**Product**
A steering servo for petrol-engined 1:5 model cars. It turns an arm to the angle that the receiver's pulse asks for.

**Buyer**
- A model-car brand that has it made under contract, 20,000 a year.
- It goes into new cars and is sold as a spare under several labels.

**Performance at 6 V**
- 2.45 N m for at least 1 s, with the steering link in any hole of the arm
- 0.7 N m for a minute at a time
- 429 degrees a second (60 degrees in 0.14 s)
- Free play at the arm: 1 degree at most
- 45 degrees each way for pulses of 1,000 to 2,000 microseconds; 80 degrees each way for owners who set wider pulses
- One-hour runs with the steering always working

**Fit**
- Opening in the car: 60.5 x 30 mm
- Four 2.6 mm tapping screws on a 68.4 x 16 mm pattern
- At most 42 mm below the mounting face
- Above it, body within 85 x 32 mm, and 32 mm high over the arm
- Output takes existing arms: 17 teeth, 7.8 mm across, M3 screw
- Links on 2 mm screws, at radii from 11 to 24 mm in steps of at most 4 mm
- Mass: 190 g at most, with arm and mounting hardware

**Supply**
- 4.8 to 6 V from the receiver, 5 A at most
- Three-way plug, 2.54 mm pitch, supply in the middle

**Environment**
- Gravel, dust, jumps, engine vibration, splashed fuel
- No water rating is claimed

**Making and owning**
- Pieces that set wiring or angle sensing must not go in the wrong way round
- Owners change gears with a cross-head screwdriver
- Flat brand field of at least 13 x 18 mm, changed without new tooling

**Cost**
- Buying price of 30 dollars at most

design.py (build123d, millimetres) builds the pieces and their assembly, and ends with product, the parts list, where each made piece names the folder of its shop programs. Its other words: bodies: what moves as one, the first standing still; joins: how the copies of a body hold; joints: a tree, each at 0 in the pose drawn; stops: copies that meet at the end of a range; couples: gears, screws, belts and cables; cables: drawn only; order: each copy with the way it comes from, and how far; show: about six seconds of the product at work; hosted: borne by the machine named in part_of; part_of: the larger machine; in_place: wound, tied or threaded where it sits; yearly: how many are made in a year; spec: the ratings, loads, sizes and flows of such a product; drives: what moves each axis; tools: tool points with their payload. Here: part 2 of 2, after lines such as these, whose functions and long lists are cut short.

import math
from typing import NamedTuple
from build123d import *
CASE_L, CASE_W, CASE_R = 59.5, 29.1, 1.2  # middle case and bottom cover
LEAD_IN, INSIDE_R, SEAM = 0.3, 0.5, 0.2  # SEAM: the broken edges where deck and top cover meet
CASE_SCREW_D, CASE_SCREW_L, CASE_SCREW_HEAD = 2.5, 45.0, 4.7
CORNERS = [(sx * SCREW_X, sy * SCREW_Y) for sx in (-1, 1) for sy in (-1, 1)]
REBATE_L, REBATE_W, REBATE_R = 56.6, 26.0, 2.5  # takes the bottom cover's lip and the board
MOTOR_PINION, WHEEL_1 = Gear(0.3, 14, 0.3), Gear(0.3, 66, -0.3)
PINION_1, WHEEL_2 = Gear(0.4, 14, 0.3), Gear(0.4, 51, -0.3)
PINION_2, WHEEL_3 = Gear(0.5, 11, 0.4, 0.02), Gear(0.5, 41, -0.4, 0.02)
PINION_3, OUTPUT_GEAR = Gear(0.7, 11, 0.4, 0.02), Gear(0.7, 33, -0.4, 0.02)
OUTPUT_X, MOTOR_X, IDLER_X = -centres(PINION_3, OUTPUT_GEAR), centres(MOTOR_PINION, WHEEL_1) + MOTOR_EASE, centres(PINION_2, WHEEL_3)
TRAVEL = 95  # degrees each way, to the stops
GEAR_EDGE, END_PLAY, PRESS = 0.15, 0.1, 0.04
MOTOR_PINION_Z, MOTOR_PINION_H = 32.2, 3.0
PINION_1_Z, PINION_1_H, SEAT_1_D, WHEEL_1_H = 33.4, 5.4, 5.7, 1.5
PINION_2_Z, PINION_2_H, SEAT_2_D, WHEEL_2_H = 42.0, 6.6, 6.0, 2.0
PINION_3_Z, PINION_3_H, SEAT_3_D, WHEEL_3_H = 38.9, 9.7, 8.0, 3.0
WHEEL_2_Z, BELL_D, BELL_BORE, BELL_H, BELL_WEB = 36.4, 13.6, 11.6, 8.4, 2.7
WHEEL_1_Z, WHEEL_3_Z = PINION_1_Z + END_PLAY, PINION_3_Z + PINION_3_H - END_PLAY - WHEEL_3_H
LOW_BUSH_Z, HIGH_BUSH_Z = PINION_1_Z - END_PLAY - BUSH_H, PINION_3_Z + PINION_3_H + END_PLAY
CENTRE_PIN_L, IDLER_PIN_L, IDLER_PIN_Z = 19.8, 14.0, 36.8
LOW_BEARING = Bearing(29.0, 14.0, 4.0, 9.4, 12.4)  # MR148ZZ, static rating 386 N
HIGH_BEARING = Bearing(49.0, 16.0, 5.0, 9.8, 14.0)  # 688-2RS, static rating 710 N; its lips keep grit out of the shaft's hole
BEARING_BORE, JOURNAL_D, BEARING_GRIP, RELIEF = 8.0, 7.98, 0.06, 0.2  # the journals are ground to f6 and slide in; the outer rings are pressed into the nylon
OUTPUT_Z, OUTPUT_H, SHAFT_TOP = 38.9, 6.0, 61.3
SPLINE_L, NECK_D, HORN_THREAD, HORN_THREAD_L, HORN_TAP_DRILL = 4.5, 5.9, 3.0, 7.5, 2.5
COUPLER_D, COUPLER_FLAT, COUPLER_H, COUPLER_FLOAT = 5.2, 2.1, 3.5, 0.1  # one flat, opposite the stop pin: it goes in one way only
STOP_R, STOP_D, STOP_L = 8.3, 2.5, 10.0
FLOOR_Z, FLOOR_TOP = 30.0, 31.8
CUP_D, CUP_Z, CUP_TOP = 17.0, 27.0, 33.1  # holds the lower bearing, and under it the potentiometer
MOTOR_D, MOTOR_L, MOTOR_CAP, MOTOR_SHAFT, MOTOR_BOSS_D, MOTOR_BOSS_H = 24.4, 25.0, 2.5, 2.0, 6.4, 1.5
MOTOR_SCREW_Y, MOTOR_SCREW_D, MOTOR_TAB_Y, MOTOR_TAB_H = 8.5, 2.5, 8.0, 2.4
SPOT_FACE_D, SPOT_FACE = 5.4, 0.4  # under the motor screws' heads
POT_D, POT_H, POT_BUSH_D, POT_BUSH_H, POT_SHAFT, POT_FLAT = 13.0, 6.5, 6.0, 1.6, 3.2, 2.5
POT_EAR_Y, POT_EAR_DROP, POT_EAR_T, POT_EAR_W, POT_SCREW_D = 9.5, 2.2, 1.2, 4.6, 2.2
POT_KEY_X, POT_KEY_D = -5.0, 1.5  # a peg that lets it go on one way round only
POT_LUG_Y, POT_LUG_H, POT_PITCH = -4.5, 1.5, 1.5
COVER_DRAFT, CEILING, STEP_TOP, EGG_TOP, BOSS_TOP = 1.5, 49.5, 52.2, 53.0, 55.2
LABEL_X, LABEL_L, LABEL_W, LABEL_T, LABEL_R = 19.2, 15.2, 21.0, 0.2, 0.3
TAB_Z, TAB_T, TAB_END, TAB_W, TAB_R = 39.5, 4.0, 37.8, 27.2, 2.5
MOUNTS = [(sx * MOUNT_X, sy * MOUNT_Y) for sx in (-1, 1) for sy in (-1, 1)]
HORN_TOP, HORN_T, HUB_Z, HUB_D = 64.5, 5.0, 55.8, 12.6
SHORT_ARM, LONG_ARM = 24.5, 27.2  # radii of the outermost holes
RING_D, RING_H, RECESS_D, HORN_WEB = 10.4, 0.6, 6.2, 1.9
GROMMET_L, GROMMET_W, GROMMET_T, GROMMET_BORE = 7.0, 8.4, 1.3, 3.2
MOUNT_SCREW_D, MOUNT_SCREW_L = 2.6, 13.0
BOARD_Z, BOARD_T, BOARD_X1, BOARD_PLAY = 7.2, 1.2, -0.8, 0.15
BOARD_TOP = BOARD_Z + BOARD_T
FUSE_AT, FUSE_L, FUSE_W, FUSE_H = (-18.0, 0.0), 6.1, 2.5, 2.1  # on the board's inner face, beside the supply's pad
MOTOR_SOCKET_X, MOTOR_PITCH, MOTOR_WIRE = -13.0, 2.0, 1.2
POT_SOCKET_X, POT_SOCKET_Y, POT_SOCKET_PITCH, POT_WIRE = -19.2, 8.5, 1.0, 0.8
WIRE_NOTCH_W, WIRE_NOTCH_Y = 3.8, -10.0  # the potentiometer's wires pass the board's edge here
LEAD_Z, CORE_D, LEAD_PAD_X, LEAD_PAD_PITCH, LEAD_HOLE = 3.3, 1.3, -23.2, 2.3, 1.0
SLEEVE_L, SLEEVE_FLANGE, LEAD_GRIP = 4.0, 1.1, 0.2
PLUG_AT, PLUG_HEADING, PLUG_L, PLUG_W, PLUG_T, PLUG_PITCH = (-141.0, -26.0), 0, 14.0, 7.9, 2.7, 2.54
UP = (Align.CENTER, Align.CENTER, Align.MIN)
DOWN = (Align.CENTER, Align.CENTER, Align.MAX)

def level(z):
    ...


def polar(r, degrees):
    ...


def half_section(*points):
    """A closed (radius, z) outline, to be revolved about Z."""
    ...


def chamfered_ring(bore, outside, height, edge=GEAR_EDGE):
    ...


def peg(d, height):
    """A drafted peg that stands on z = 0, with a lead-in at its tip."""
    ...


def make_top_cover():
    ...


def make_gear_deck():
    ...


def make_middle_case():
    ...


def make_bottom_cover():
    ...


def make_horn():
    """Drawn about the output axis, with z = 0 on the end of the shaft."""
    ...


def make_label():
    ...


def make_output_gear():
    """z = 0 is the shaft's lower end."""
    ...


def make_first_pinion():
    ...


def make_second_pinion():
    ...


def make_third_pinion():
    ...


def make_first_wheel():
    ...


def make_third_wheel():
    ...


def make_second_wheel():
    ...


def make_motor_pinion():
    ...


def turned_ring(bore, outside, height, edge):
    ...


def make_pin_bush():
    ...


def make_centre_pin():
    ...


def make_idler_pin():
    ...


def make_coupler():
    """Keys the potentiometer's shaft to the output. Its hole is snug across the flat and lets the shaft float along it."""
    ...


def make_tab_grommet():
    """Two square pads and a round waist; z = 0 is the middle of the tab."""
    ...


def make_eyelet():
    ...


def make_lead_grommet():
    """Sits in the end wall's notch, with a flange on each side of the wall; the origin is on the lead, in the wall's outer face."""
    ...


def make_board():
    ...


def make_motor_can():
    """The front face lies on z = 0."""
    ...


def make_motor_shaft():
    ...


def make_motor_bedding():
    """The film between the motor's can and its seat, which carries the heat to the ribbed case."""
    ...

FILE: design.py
def make_pot_body():
    """z = 0 is the underside of the deck's bearing cup."""
    with BuildPart() as body:
        with Locations((0, 0, -POT_H)):
            Cylinder(POT_D / 2, POT_H - 0.2, align=UP)
            with Locations(*[(k * POT_PITCH, POT_LUG_Y) for k in (-1, 0, 1)]):
                Box(0.9, 0.3, POT_LUG_H, align=DOWN)
        with Locations((0, 0, -0.2)):
            Cylinder(POT_BUSH_D / 2, POT_BUSH_H + 0.2, align=UP)
            with Locations((POT_KEY_X, 0)):
                add(peg(POT_KEY_D, POT_BUSH_H))
        with BuildSketch(level(-POT_EAR_DROP)):
            SlotCenterToCenter(2 * POT_EAR_Y, POT_EAR_W, rotation=90)
            with Locations((0, POT_EAR_Y), (0, -POT_EAR_Y)):
                Circle(POT_SCREW_D / 2 + 0.1, mode=Mode.SUBTRACT)
        extrude(amount=-POT_EAR_T)
        with Locations((0, 0, 1 - POT_H)):
            Cylinder(POT_SHAFT / 2 + 0.02, POT_H + POT_BUSH_H, align=UP, mode=Mode.SUBTRACT)
    return body.part


def make_pot_shaft():
    """At mid-track the flat faces away from the body's peg."""
    top = LOW_BEARING.z + COUPLER_H - 0.2 - CUP_Z
    with BuildPart() as shaft:
        with Locations((0, 0, top)):
            Cylinder(POT_SHAFT / 2 - 0.005, top + POT_H - 1.1, align=DOWN)
        chamfer(shaft.edges().sort_by(Axis.Z)[-1], LEAD_IN)
        with Locations((POT_FLAT - POT_SHAFT / 2, 0, top)):
            Box(POT_SHAFT, POT_SHAFT, COUPLER_H, align=(Align.MIN, Align.CENTER, Align.MAX), mode=Mode.SUBTRACT)
    return shaft.part


def inner_ring(bearing):
    return turned_ring(BEARING_BORE, bearing.inner_ring, bearing.width, GEAR_EDGE)


def outer_ring(bearing):
    with BuildPart() as ring:
        revolve(chamfered_ring(bearing.outer_ring, bearing.outside, bearing.width))
        with Locations((0, 0, bearing.width / 2)):  # shields and balls as one ring
            Cylinder(bearing.outer_ring / 2 + 0.1, bearing.width - 0.6)
            Cylinder(bearing.inner_ring / 2 + 0.02, bearing.width, mode=Mode.SUBTRACT)
    return ring.part


def make_inner_ring():
    return inner_ring(HIGH_BEARING)


def make_outer_ring():
    return outer_ring(HIGH_BEARING)


def make_lower_inner_ring():
    return inner_ring(LOW_BEARING)


def make_lower_outer_ring():
    return outer_ring(LOW_BEARING)


def make_stop_pin():
    with BuildPart() as pin:
        revolve(chamfered_ring(0.6 * STOP_D, STOP_D, STOP_L, 0.15))
        Box(STOP_D, 0.25, STOP_L, align=(Align.MIN, Align.CENTER, Align.MIN), mode=Mode.SUBTRACT)
    return pin.part


def cross_recess(top, size):
    with BuildPart() as recess:
        with Locations((0, 0, top)):
            Box(size, size / 4, size, align=DOWN)
            Box(size / 4, size, size, align=DOWN)
            Cone(size / 6, size / 2, size / 2, align=DOWN, mode=Mode.INTERSECT)
    return recess.part


def pan_screw(d, length, head_d, head_h, point=0.3, flange_d=0.0, flange_h=0.0):
    """A cross-head screw. The head bears on z = 0 and the shank points down."""
    with BuildPart() as screw:
        Cylinder(head_d / 2, head_h, align=UP)
        fillet(screw.edges().sort_by(Axis.Z)[-1], 0.5 * head_h)
        if flange_d:
            revolve(half_section((0, 0), (flange_d / 2, 0), (flange_d / 2, flange_h - 0.2), (flange_d / 2 - 0.2, flange_h), (0, flange_h)))
        revolve(half_section((0, 0), (d / 2, 0), (d / 2, point - length), (max(d / 2 - point, 0.2), -length), (0, -length)))
        add(cross_recess(head_h, 0.55 * head_d), mode=Mode.SUBTRACT)
    return screw.part


def make_horn_screw():
    return pan_screw(HORN_THREAD, 8, 5.6, 2.4, point=0.35)


def make_motor_screw():
    return pan_screw(MOTOR_SCREW_D, 4, 5.0, 2.1)


def make_pot_screw():
    return pan_screw(POT_SCREW_D, 6.5, 4.2, 1.8, point=1.75)


def make_mounting_screw():
    return pan_screw(MOUNT_SCREW_D, MOUNT_SCREW_L, 4.6, 2.2, point=2, flange_d=6.2, flange_h=0.7)


def make_case_screw():
    """Countersunk; the head's face lies on z = 0."""
    r, head_r = CASE_SCREW_D / 2, CASE_SCREW_HEAD / 2
    with BuildPart() as screw:
        revolve(half_section((0, 0), (head_r, 0), (head_r, -0.1), (r, r - head_r - 0.1), (r, 0.8 - CASE_SCREW_L), (r - 0.5, -CASE_SCREW_L), (0, -CASE_SCREW_L)))
        add(cross_recess(0, 2.6), mode=Mode.SUBTRACT)
    return screw.part


def make_fuse():
    """Board fuse of size 2410; it stands on z = 0."""
    with BuildPart() as fuse:
        Box(FUSE_L, FUSE_W, FUSE_H, align=UP)
    return fuse.part


def make_motor_socket():
    """Molex Pico-Lock 2.0, two ways, side entry; it hangs under z = 0 and opens to +X."""
    with BuildPart() as socket:
        with Locations((-3.4, 0)):
            Box(7.6, 8, 2, align=(Align.MIN, Align.CENTER, Align.MAX))
        with Locations((-1.4, 0, -1)):
            Box(6, 6, 1.4, align=(Align.MIN, Align.CENTER, Align.CENTER), mode=Mode.SUBTRACT)
            with Locations((0, 2, -0.7)):  # keyway
                Box(6, 1, 0.8, align=(Align.MIN, Align.CENTER, Align.CENTER), mode=Mode.SUBTRACT)
    return socket.part


def make_motor_plug():
    with BuildPart() as plug:
        with Locations((-1.4, 0, -1)):
            Box(7.4, 6 + PRESS, 1.4, align=(Align.MIN, Align.CENTER, Align.CENTER))
            with Locations((0, 2, -0.7)):  # key
                Box(7.4, 0.9, 0.6, align=(Align.MIN, Align.CENTER, Align.CENTER))
        with Locations((4.2, 0, -1)):
            Box(1.8, 7.6, 1.8, align=(Align.MIN, Align.CENTER, Align.CENTER))
    return plug.part


def make_pot_socket():
    """JST SH, three ways, side entry; it hangs under z = 0 and opens to -Y."""
    with BuildPart() as socket:
        with Locations((0, -2.6)):
            Box(5, 4.3, 2.9, align=(Align.CENTER, Align.MIN, Align.MAX))
        with Locations((0, 0.4, -1.5)):
            Box(4, 4, 1.8, align=(Align.CENTER, Align.MAX, Align.CENTER), mode=Mode.SUBTRACT)
            with Locations((0, 0, -0.5)):  # keyways, off the middle
                Box(4.6, 4, 0.6, align=(Align.CENTER, Align.MAX, Align.CENTER), mode=Mode.SUBTRACT)
    return socket.part


def make_pot_plug():
    with BuildPart() as plug:
        with Locations((0, 0.4, -1.5)):
            Box(4, 3, 1.8 + PRESS, align=(Align.CENTER, Align.MAX, Align.CENTER))
            with Locations((0, 0, -0.5)):  # keys
                Box(4.5, 3, 0.5, align=(Align.CENTER, Align.MAX, Align.CENTER))
        with Locations((0, -2.6, -1.5)):
            Box(5, 2, 2.6, align=(Align.CENTER, Align.MAX, Align.CENTER))
    return plug.part


def make_receiver_plug():
    """Three contacts at 2.54 for a receiver's pins; the lead enters at x = 0."""
    with BuildPart() as plug:
        Box(PLUG_L, PLUG_W, PLUG_T, align=(Align.MIN, Align.CENTER, Align.MIN))
        chamfer(plug.edges().filter_by(Axis.X).group_by(Axis.Z)[-1], 0.6)  # the bevels key it
        with Locations(*[(PLUG_L, k * PLUG_PITCH, PLUG_T / 2) for k in (-1, 0, 1)]):
            Box(12, 0.9, 0.9, mode=Mode.SUBTRACT)
        with Locations(*[(PLUG_L / 2 - 2, k * PLUG_PITCH, 0) for k in (-1, 0, 1)]):  # latch windows
            Box(3, 1.4, 0.8, mode=Mode.SUBTRACT)
    return plug.part


if __name__ == "__main__":
    pin_bush, tab_grommet, eyelet, mounting_screw = make_pin_bush(), make_tab_grommet(), make_eyelet(), make_mounting_screw()
    case_screw, motor_screw, pot_screw = make_case_screw(), make_motor_screw(), make_pot_screw()
    assembly = Compound(children=[
        Location() * make_gear_deck(),  # Gear deck-1
        Location() * make_top_cover(),  # Top cover-1
        Location() * make_middle_case(),  # Middle case-1
        Location() * make_bottom_cover(),  # Bottom cover-1
        *[Location((x, y, 0), (180, 0, 0)) * case_screw for x, y in CORNERS],  # Case screw
        Location((LABEL_X, 0, STEP_TOP - LABEL_T)) * make_label(),  # Label-1
        Location((MOTOR_X, 0, FLOOR_Z)) * make_motor_can(),  # Motor can-1
        Location((MOTOR_X, 0, FLOOR_Z)) * make_motor_shaft(),  # Motor shaft-1
        Location((MOTOR_X, 0, 0)) * make_motor_bedding(),  # Motor bedding-1
        *[Location((MOTOR_X, side * MOTOR_SCREW_Y, FLOOR_TOP - SPOT_FACE)) * motor_screw for side in (-1, 1)],  # Motor screw
        Location((MOTOR_X, 0, MOTOR_PINION_Z), 180 / MOTOR_PINION.teeth) * make_motor_pinion(),  # Motor pinion-1
        *[Location((x, 0, z)) * pin_bush for x, z in ((0, LOW_BUSH_Z), (0, HIGH_BUSH_Z), (IDLER_X, HIGH_BUSH_Z))],  # Pin bush
        Location((0, 0, LOW_BUSH_Z)) * make_centre_pin(),  # Centre pin-1
        Location((IDLER_X, 0, IDLER_PIN_Z)) * make_idler_pin(),  # Idler pin-1
        Location((0, 0, WHEEL_1_Z)) * make_first_wheel(),  # First wheel-1
        Location((0, 0, PINION_1_Z)) * make_first_pinion(),  # First pinion-1
        Location((IDLER_X, 0, WHEEL_2_Z)) * make_second_wheel(),  # Second wheel-1
        Location((IDLER_X, 0, PINION_2_Z)) * make_second_pinion(),  # Second pinion-1
        Location((0, 0, WHEEL_3_Z)) * make_third_wheel(),  # Third wheel-1
        Location((0, 0, PINION_3_Z + PINION_3_H), (180, 0, 0)) * make_third_pinion(),  # Third pinion-1
        Location((OUTPUT_X, 0, LOW_BEARING.z)) * make_output_gear(),  # Output gear-1
        Location((OUTPUT_X - STOP_R, 0, OUTPUT_Z + OUTPUT_H - STOP_L)) * make_stop_pin(),  # Stop pin-1
        Location((OUTPUT_X, 0, HIGH_BEARING.z)) * make_inner_ring(),  # Inner ring-1
        Location((OUTPUT_X, 0, HIGH_BEARING.z)) * make_outer_ring(),  # Outer ring-1
        Location((OUTPUT_X, 0, LOW_BEARING.z)) * make_lower_inner_ring(),  # Lower inner ring-1
        Location((OUTPUT_X, 0, LOW_BEARING.z)) * make_lower_outer_ring(),  # Lower outer ring-1
        Location((OUTPUT_X, 0, LOW_BEARING.z)) * make_coupler(),  # Coupler-1
        Location((OUTPUT_X, 0, CUP_Z)) * make_pot_body(),  # Potentiometer body-1
        Location((OUTPUT_X, 0, CUP_Z)) * make_pot_shaft(),  # Potentiometer shaft-1
        *[Location((OUTPUT_X, side * POT_EAR_Y, CUP_Z - POT_EAR_DROP - POT_EAR_T), (180, 0, 0)) * pot_screw for side in (-1, 1)],  # Potentiometer screw
        Location((OUTPUT_X, 0, SHAFT_TOP)) * make_horn(),  # Horn-1
        Location((OUTPUT_X, 0, SHAFT_TOP + HORN_WEB), 20) * make_horn_screw(),  # Horn screw-1
        Location((0, 0, BOARD_Z)) * make_board(),  # Board-1
        Location((*FUSE_AT, BOARD_TOP)) * make_fuse(),  # Fuse-1
        Location((MOTOR_SOCKET_X, 0, BOARD_Z)) * make_motor_socket(),  # Motor socket-1
        Location((MOTOR_SOCKET_X, 0, BOARD_Z)) * make_motor_plug(),  # Motor plug-1
        Location((POT_SOCKET_X, POT_SOCKET_Y, BOARD_Z)) * make_pot_socket(),  # Sensor socket-1
        Location((POT_SOCKET_X, POT_SOCKET_Y, BOARD_Z)) * make_pot_plug(),  # Sensor plug-1
        Location((-CASE_L / 2, 0, LEAD_Z)) * make_lead_grommet(),  # Lead grommet-1
        Location((*PLUG_AT, 0), PLUG_HEADING) * make_receiver_plug(),  # Receiver plug-1
        *[Location((x, y, TAB_Z + TAB_T / 2)) * tab_grommet for x, y in MOUNTS],  # Tab grommet
        *[Location((x, y, TAB_Z - GROMMET_T)) * eyelet for x, y in MOUNTS],  # Eyelet
        *[Location((x, y, TAB_Z + TAB_T + GROMMET_T)) * mounting_screw for x, y in MOUNTS],  # Mounting screw
    ])


def lead_core(k, finish):
    """One core of the flat lead, k = -1, 0 or 1 across it, from its pad to the receiver plug."""
    outside = [(-38, 0, LEAD_Z, 180), (-55, 1.6, 5.6, 174), (-72.7, 3, 4.6, 181), (-85.5, 2, 2.6, 186), (-98.6, 1, 0.9, 192), (-117, -8, 0.7, 207), (-130.4, -13.8, 0.7, 208),
               (-150, -15, 0.7, 170), (-190, -6, 0.7, 180), (-207, -23, 0.7, 270), (-190, -40, 0.7, 0), (-165, -32, 0.7, 22)]
    through = [["case", [LEAD_PAD_X, k * LEAD_PAD_PITCH, BOARD_Z], [0, 0, -1]], ["case", [-REBATE_L / 2 + SLEEVE_FLANGE, k * CORE_D, LEAD_Z], [-1, 0, 0]]]
    for x, y, z, heading in [*outside, (*PLUG_AT, PLUG_T / 2, PLUG_HEADING)]:
        dx, dy = polar(k * CORE_D, heading - 90)
        through.append(["case", [x + dx, y + dy, z], [*polar(1, heading), 0]])
    return {"d": CORE_D, "finish": finish, "through": through}


def motor_wire(side, finish):
    low = FLOOR_Z - MOTOR_L - MOTOR_TAB_H + 0.8
    return {"d": MOTOR_WIRE, "finish": finish, "through": [
        ["case", [MOTOR_SOCKET_X + 6, side * MOTOR_PITCH / 2, BOARD_Z - 1], [1, 0, 0]],
        ["case", [0, side * MOTOR_TAB_Y / 2, low], [1, side * 0.7, 0]],
        ["case", [MOTOR_X - 1.2, side * MOTOR_TAB_Y, low], [1, 0, 0]]]}


def pot_wire(k, finish):
    """From its lug down through the notch in the board's edge, and across the board's outer face to the plug, which can so hang 14 out of the case."""
    x, z, notch_y, bend = POT_SOCKET_X + k * POT_SOCKET_PITCH, BOARD_Z - 1.5, WIRE_NOTCH_Y - 1, 3.5 * POT_WIRE
    return {"d": POT_WIRE, "finish": finish, "through": [
        ["case", [OUTPUT_X + k * POT_PITCH, POT_LUG_Y, CUP_Z - POT_H - POT_LUG_H], [0, 0, -1]],
        ["case", [x, notch_y, BOARD_TOP], [0, 0, -1]],
        ["case", [x, notch_y, BOARD_Z], [0, 0, -1]],
        ["case", [x, notch_y + bend, BOARD_Z - bend], [0, 1, 0]],
        ["case", [x, POT_SOCKET_Y - 4.6, z], [0, 1, 0]]]}


def copies(name, count):
    return [f"{name}-{k + 1}" for k in range(count)]


def hinge(name, x, z):
    return {"name": name, "type": "hinge", "on": "case", "moves": name, "at": [x, 0, z], "axis": [0, 0, 1]}


def put(*names, way=(0, 0, 1), travel=40):
    return {"put": list(names), "from": list(way), "travel": travel}


def greased(name):
    """A gear goes in with grease in its bore and on its teeth, journals and end faces."""
    return {**put(name), "grease": GREASE}


BELOW = (0, 0, -1)
GREY = "#4a5156 plastic"
MOTOR = "brushed DC motor 24.4 x 25, 6 V, 15400 rpm, 0.8 ohm, 3.6 mN m per A, 0.25 A idle, knurled 2 mm shaft"
POT = "servo potentiometer 13 mm, 5k linear, 220 deg, flatted shaft, locating peg"
BEARING, LOWER_BEARING = "ball bearing 688-2RS 8x16x5", "ball bearing MR148ZZ 8x14x4"
GREASE = "lithium PAO gear grease with PTFE, NLGI 2, 0.1 g"

product = {
    "name": "RC steering servo, large class, metal gears",
    "yearly": 20000,
    "pieces": {
        "Top cover": {"folder": "top_cover", "material": "PA6-GF30", "finish": GREY},
        "Gear deck": {"folder": "gear_deck", "material": "PA6-GF30", "finish": GREY},
        "Middle case": {"folder": "middle_case", "material": "aluminium 6063-T6", "finish": "#596167 anodised aluminium", "inside": "aluminium"},
        "Bottom cover": {"folder": "bottom_cover", "material": "PA6-GF30", "finish": GREY},
        "Horn": {"folder": "horn", "material": "PA6-GF30", "finish": "black plastic"},
        "Label": {"folder": "label", "material": "PET", "finish": "black plastic"},
        "Output gear": {"folder": "output_gear", "material": "case-hardening steel 16MnCr5", "finish": "steel",
                        "threads": [{"male": False, "d": HORN_THREAD, "pitch": 0.5, "from": [0, 0, SHAFT_TOP - LOW_BEARING.z], "to": [0, 0, SHAFT_TOP - LOW_BEARING.z - HORN_THREAD_L]}]},
        "Motor pinion": {"folder": "motor_pinion", "material": "brass C360", "finish": "brass"},
        "First wheel": {"folder": "first_wheel", "material": "alloy steel 42CrMo4", "finish": "steel"},
        "First pinion": {"folder": "first_pinion", "material": "case-hardening steel 16MnCr5", "finish": "steel"},
        "Second wheel": {"folder": "second_wheel", "material": "alloy steel 42CrMo4", "finish": "steel"},
        "Second pinion": {"folder": "second_pinion", "material": "case-hardening steel 16MnCr5", "finish": "steel"},
        "Third wheel": {"folder": "third_wheel", "material": "case-hardening steel 16MnCr5", "finish": "steel"},
        "Third pinion": {"folder": "third_pinion", "material": "case-hardening steel 16MnCr5", "finish": "steel"},
        "Pin bush": {"folder": "pin_bush", "material": "brass C360", "finish": "brass"},
        "Centre pin": {"folder": "centre_pin", "material": "bearing steel 100Cr6", "finish": "steel"},
        "Idler pin": {"folder": "idler_pin", "material": "bearing steel 100Cr6", "finish": "steel"},
        "Coupler": {"folder": "coupler", "material": "acetal (POM)", "finish": "white plastic"},
        "Tab grommet": {"folder": "tab_grommet", "material": "rubber NBR", "finish": "#33383b rubber"},
        "Eyelet": {"folder": "eyelet", "material": "brass C260", "finish": "brass"},
        "Lead grommet": {"folder": "lead_grommet", "material": "rubber NBR", "finish": "black rubber"},
        "Board": {"folder": "board", "material": "FR4", "finish": "green"},
        "Motor can": {"bought": MOTOR, "material": "steel", "finish": "zinc steel", "grams": 41,
                      "threads": [{"male": False, "d": MOTOR_SCREW_D, "pitch": 0.45, "from": [0, y, 0], "to": [0, y, -3.5]} for y in (-MOTOR_SCREW_Y, MOTOR_SCREW_Y)]},
        "Motor shaft": {"bought": MOTOR, "material": "steel", "finish": "steel", "grams": 0.7},
        "Motor bedding": {"bought": "heat-conducting silicone adhesive, 1.5 W per m K", "material": "silicone", "finish": "white rubber", "grams": 0.5},
        "Potentiometer body": {"bought": POT, "material": "PBT", "finish": "black plastic", "grams": 2.2},
        "Potentiometer shaft": {"bought": POT, "material": "brass", "finish": "brass", "grams": 0.7},
        "Inner ring": {"bought": BEARING, "material": "steel", "finish": "steel", "grams": 1.0},
        "Outer ring": {"bought": BEARING, "material": "steel", "finish": "steel", "grams": 2.8},
        "Lower inner ring": {"bought": LOWER_BEARING, "material": "steel", "finish": "steel", "grams": 0.6},
        "Lower outer ring": {"bought": LOWER_BEARING, "material": "steel", "finish": "steel", "grams": 1.5},
        "Stop pin": {"bought": "slotted spring pin ISO 8752 2.5 x 10, heavy duty", "material": "spring steel", "finish": "blackened steel", "grams": 0.23},
        "Horn screw": {"bought": "ISO7045 M3x8 with locking patch", "finish": "brass"},
        "Motor screw": {"bought": "ISO7045 M2.5x4 with locking patch"},
        "Potentiometer screw": {"bought": "TAPPING 2.2x6.5"},
        "Case screw": {"bought": "countersunk cross-head thread-forming screw 2.5 x 45", "material": "steel", "finish": "zinc steel", "grams": 1.7,
                       "threads": [{"male": True, "d": CASE_SCREW_D, "pitch": -0.9, "from": [0, 0, 12 - CASE_SCREW_L], "to": [0, 0, -CASE_SCREW_L]}]},
        # The mounting screws only stand in their eyelets until they are driven into the car's mount.
        "Mounting screw": {"bought": "flanged cross-head tapping screw 2.6 x 13", "material": "steel", "finish": "nickel", "grams": 0.8, "hosted": True,
                           "threads": [{"male": True, "d": MOUNT_SCREW_D, "pitch": -1.0, "from": [0, 0, 0], "to": [0, 0, -MOUNT_SCREW_L]}]},
        "Motor socket": {"bought": "board socket Molex Pico-Lock 2.0, 2-way, 6.5 A", "material": "PA6", "finish": "black plastic", "grams": 0.15},
        "Motor plug": {"bought": "crimp plug Molex Pico-Lock 2.0, 2-way, 6.5 A", "material": "PA6", "finish": "black plastic", "grams": 0.1},
        "Sensor socket": {"bought": "board socket JST SH, 3-way, 1 A", "material": "PA6", "finish": "white plastic", "grams": 0.1},
        "Sensor plug": {"bought": "crimp plug JST SH, 3-way, 1 A", "material": "PA6", "finish": "white plastic", "grams": 0.1},
        "Fuse": {"bought": "board fuse 2410, wire in air, 7 A, opens within 5 s at 14 A", "material": "FR4", "finish": "white plastic", "grams": 0.1},
        "Receiver plug": {"bought": "servo plug JR type, 3-way, 2.54 pitch, gold contacts, 5 A peak", "material": "PA6", "finish": "black plastic", "grams": 0.5},
    },
    "bodies": {
        "case": ["Gear deck-1"],
        "output": ["Output gear-1", "Stop pin-1", "Coupler-1", "Potentiometer shaft-1", "Inner ring-1", "Lower inner ring-1", "Horn-1", "Horn screw-1"],
        "third cluster": ["Third wheel-1", "Third pinion-1"],
        "second cluster": ["Second wheel-1", "Second pinion-1"],
        "first cluster": ["First wheel-1", "First pinion-1"],
        "rotor": ["Motor shaft-1", "Motor pinion-1"],
    },
    # The gear pins stand loose between deck and cover. The output gear's journals slide into the bearings, so the cover lifts off.
    "joins": [
        ["Motor pinion-1", "Motor shaft-1", "press"],
        ["First wheel-1", "First pinion-1", "press"],
        ["Second wheel-1", "Second pinion-1", "press"],
        ["Third wheel-1", "Third pinion-1", "press"],
        ["Pin bush-1", "Gear deck-1", "press"],
        ["Pin bush-2", "Top cover-1", "press"],
        ["Pin bush-3", "Top cover-1", "press"],
        ["Lower outer ring-1", "Gear deck-1", "press"],
        ["Outer ring-1", "Top cover-1", "press"],
        ["Motor can-1", "Gear deck-1", "press"],
        ["Motor bedding-1", "Motor can-1", "glue"],
        ["Motor bedding-1", "Middle case-1", "glue"],
        ["Horn-1", "Output gear-1", "press"],
        ["Stop pin-1", "Output gear-1", "press"],
        ["Coupler-1", "Output gear-1", "press"],
        ["Label-1", "Top cover-1", "glue"],
        ["Fuse-1", "Board-1", "solder"],
        ["Motor socket-1", "Board-1", "solder"],
        ["Sensor socket-1", "Board-1", "solder"],
        ["Motor plug-1", "Motor socket-1", "press"],  # held by its latch
        ["Sensor plug-1", "Sensor socket-1", "press"],
        *[[grommet, "Top cover-1", "press"] for grommet in copies("Tab grommet", 4)],  # squeezed through the keyhole's slot and caught behind it
        *[[eyelet, grommet, "press"] for eyelet, grommet in zip(copies("Eyelet", 4), copies("Tab grommet", 4))],
    ],
    "joints": [
        {**hinge("output", OUTPUT_X, HIGH_BEARING.z), "range": [-TRAVEL, TRAVEL]},
        hinge("third cluster", 0, WHEEL_3_Z),
        hinge("second cluster", IDLER_X, PINION_2_Z),
        hinge("first cluster", 0, WHEEL_1_Z),
        hinge("rotor", MOTOR_X, FLOOR_Z),
    ],
    "stops": [{"joint": "output", "at": end, "between": ["Stop pin-1", "Gear deck-1"]} for end in (-TRAVEL, TRAVEL)],
    "couples": [
        {"follows": "third cluster", "drive": "output", "ratio": -OUTPUT_GEAR.teeth / PINION_3.teeth, "between": ["Third pinion-1", "Output gear-1"]},
        {"follows": "second cluster", "drive": "third cluster", "ratio": -WHEEL_3.teeth / PINION_2.teeth, "between": ["Second pinion-1", "Third wheel-1"]},
        {"follows": "first cluster", "drive": "second cluster", "ratio": -WHEEL_2.teeth / PINION_1.teeth, "between": ["First pinion-1", "Second wheel-1"]},
        {"follows": "rotor", "drive": "first cluster", "ratio": -WHEEL_1.teeth / MOTOR_PINION.teeth, "between": ["Motor pinion-1", "First wheel-1"]},
    ],
    # 192 to 1, greased, at 65% efficiency. Motor, bridge and lead have 0.9 ohm; with the supply held to 5 A at 6 V, the pulsed motor carries 5.8 A at stall
    "drives": [{"joint": "output", "by": ["Motor can-1", "Motor shaft-1"], "rated": 0.8, "peak": 2.45, "speed": 429, "brake": False}],
    "tools": [{"on": "Horn-1", "at": [OUTPUT_X, -LONG_ARM, HORN_TOP], "payload_kg": 9.2}],  # no weight, but the link's pull of 25 kg cm at the outermost hole
    # Rails: 4.8 to 6 V from the receiver by the red and black cores of 0.33 mm2 and a 7 A fuse, 0.5 A running and 5 A at stall; 3.3 V, 10 mA from the board's regulator.
    # Motor: H-bridge of four transistors of over 13 A behind a gate driver with dead time, by the motor socket (6.5 A) and two wires.
    # Overload: the controller reads a shunt in the bridge's return and holds the supply to 5 A, in reversals too, which it ramps;
    # after 2 s blocked it cuts the motor back to 2 A, and at 80 C on its own sensor to 1 A, so that a moving car keeps some steering.
    # Potentiometer: 3.3 V, ground and the controller's analogue input, by the sensor socket and three wires.
    # Command: the white core, through a resistor to the controller's interrupt input. There is no brake and no stop button; without pulses the motor is not driven.
    "cables": [
        lead_core(-1, "white plastic"), lead_core(0, "#d8405a plastic"), lead_core(1, "black plastic"),
        motor_wire(-1, "red plastic"), motor_wire(1, "black plastic"),
        pot_wire(-1, "red plastic"), pot_wire(0, "white plastic"), pot_wire(1, "black plastic"),
    ],
    "order": [
        put("Gear deck-1"),
        put("Pin bush-1", "Idler pin-1"),
        put("Lower inner ring-1", "Lower outer ring-1"),
        {"group": "motor", "steps": [put("Motor can-1", "Motor shaft-1"), put("Motor pinion-1")]},
        put("@motor", way=BELOW),
        put(*copies("Motor screw", 2)),
        put("Centre pin-1"),
        {"group": "first", "steps": [put("First wheel-1"), put("First pinion-1")]},
        greased("@first"),
        {"group": "second", "steps": [put("Second wheel-1"), put("Second pinion-1")]},
        greased("@second"),
        {"group": "shaft", "steps": [put("Output gear-1"), put("Stop pin-1", way=BELOW), put("Coupler-1", way=BELOW)]},
        greased("@shaft"),
        {"group": "third", "steps": [put("Third pinion-1"), put("Third wheel-1")]},
        greased("@third"),
        {"group": "cover", "steps": [put("Top cover-1"), put("Pin bush-2", "Pin bush-3", way=BELOW), put("Inner ring-1", "Outer ring-1", way=BELOW)]},
        put("@cover"),  # this joint and both of the middle case's are smeared with sealing compound before they close
        put("Potentiometer body-1", "Potentiometer shaft-1", way=BELOW),  # its flat finds the coupler in the open, and its shaft centres it before the screws are tightened
        put(*copies("Potentiometer screw", 2), way=BELOW),
        put("Middle case-1", way=BELOW),
        {"put": ["Motor bedding-1"], "in_place": "poured"},  # injected into the seat's gap from below
        {"group": "board", "steps": [put("Board-1"), put("Fuse-1"), put("Sensor socket-1", "Motor socket-1", way=BELOW)]},
        put("@board", way=BELOW),  # the sensor's wires hang out of the case, and lie in the board's notch
        {"put": ["Sensor plug-1"], "path": [[0, -4, 0], [0, 0, -20]]},
        {"put": ["Motor plug-1"], "path": [[6, 0, 0], [0, 0, -20]]},
        put("Lead grommet-1", way=BELOW),  # grommet and plug are on the lead, which is soldered before the board goes in
        put("Receiver plug-1"),
        put("Bottom cover-1", way=BELOW),
        put(*copies("Case screw", 4), way=BELOW, travel=60),
        put("Label-1"),
        put("Tab grommet-1", "Tab grommet-2", way=(-1, 0, 0)),
        put("Tab grommet-3", "Tab grommet-4", way=(1, 0, 0)),
        put(*copies("Eyelet", 4), way=BELOW),
        put(*copies("Mounting screw", 4)),
        put("Horn-1"),
        put("Horn screw-1"),
    ],
    "show": [
        {"move": {"output": 45}, "seconds": 0.8},
        {"move": {"output": -45}, "seconds": 1.2},
        {"move": {"output": 90}, "seconds": 1.4},
        {"move": {"output": -90}, "seconds": 1.8},
        {"move": {"output": 0}, "seconds": 1.0},
    ],
    "part_of": "1:5 model car",
    "spec": {
        "grams": 149,
        "volts": 6,
        "loads": [{"joint": "output", "newton_metres": 2.45}],
    },
}
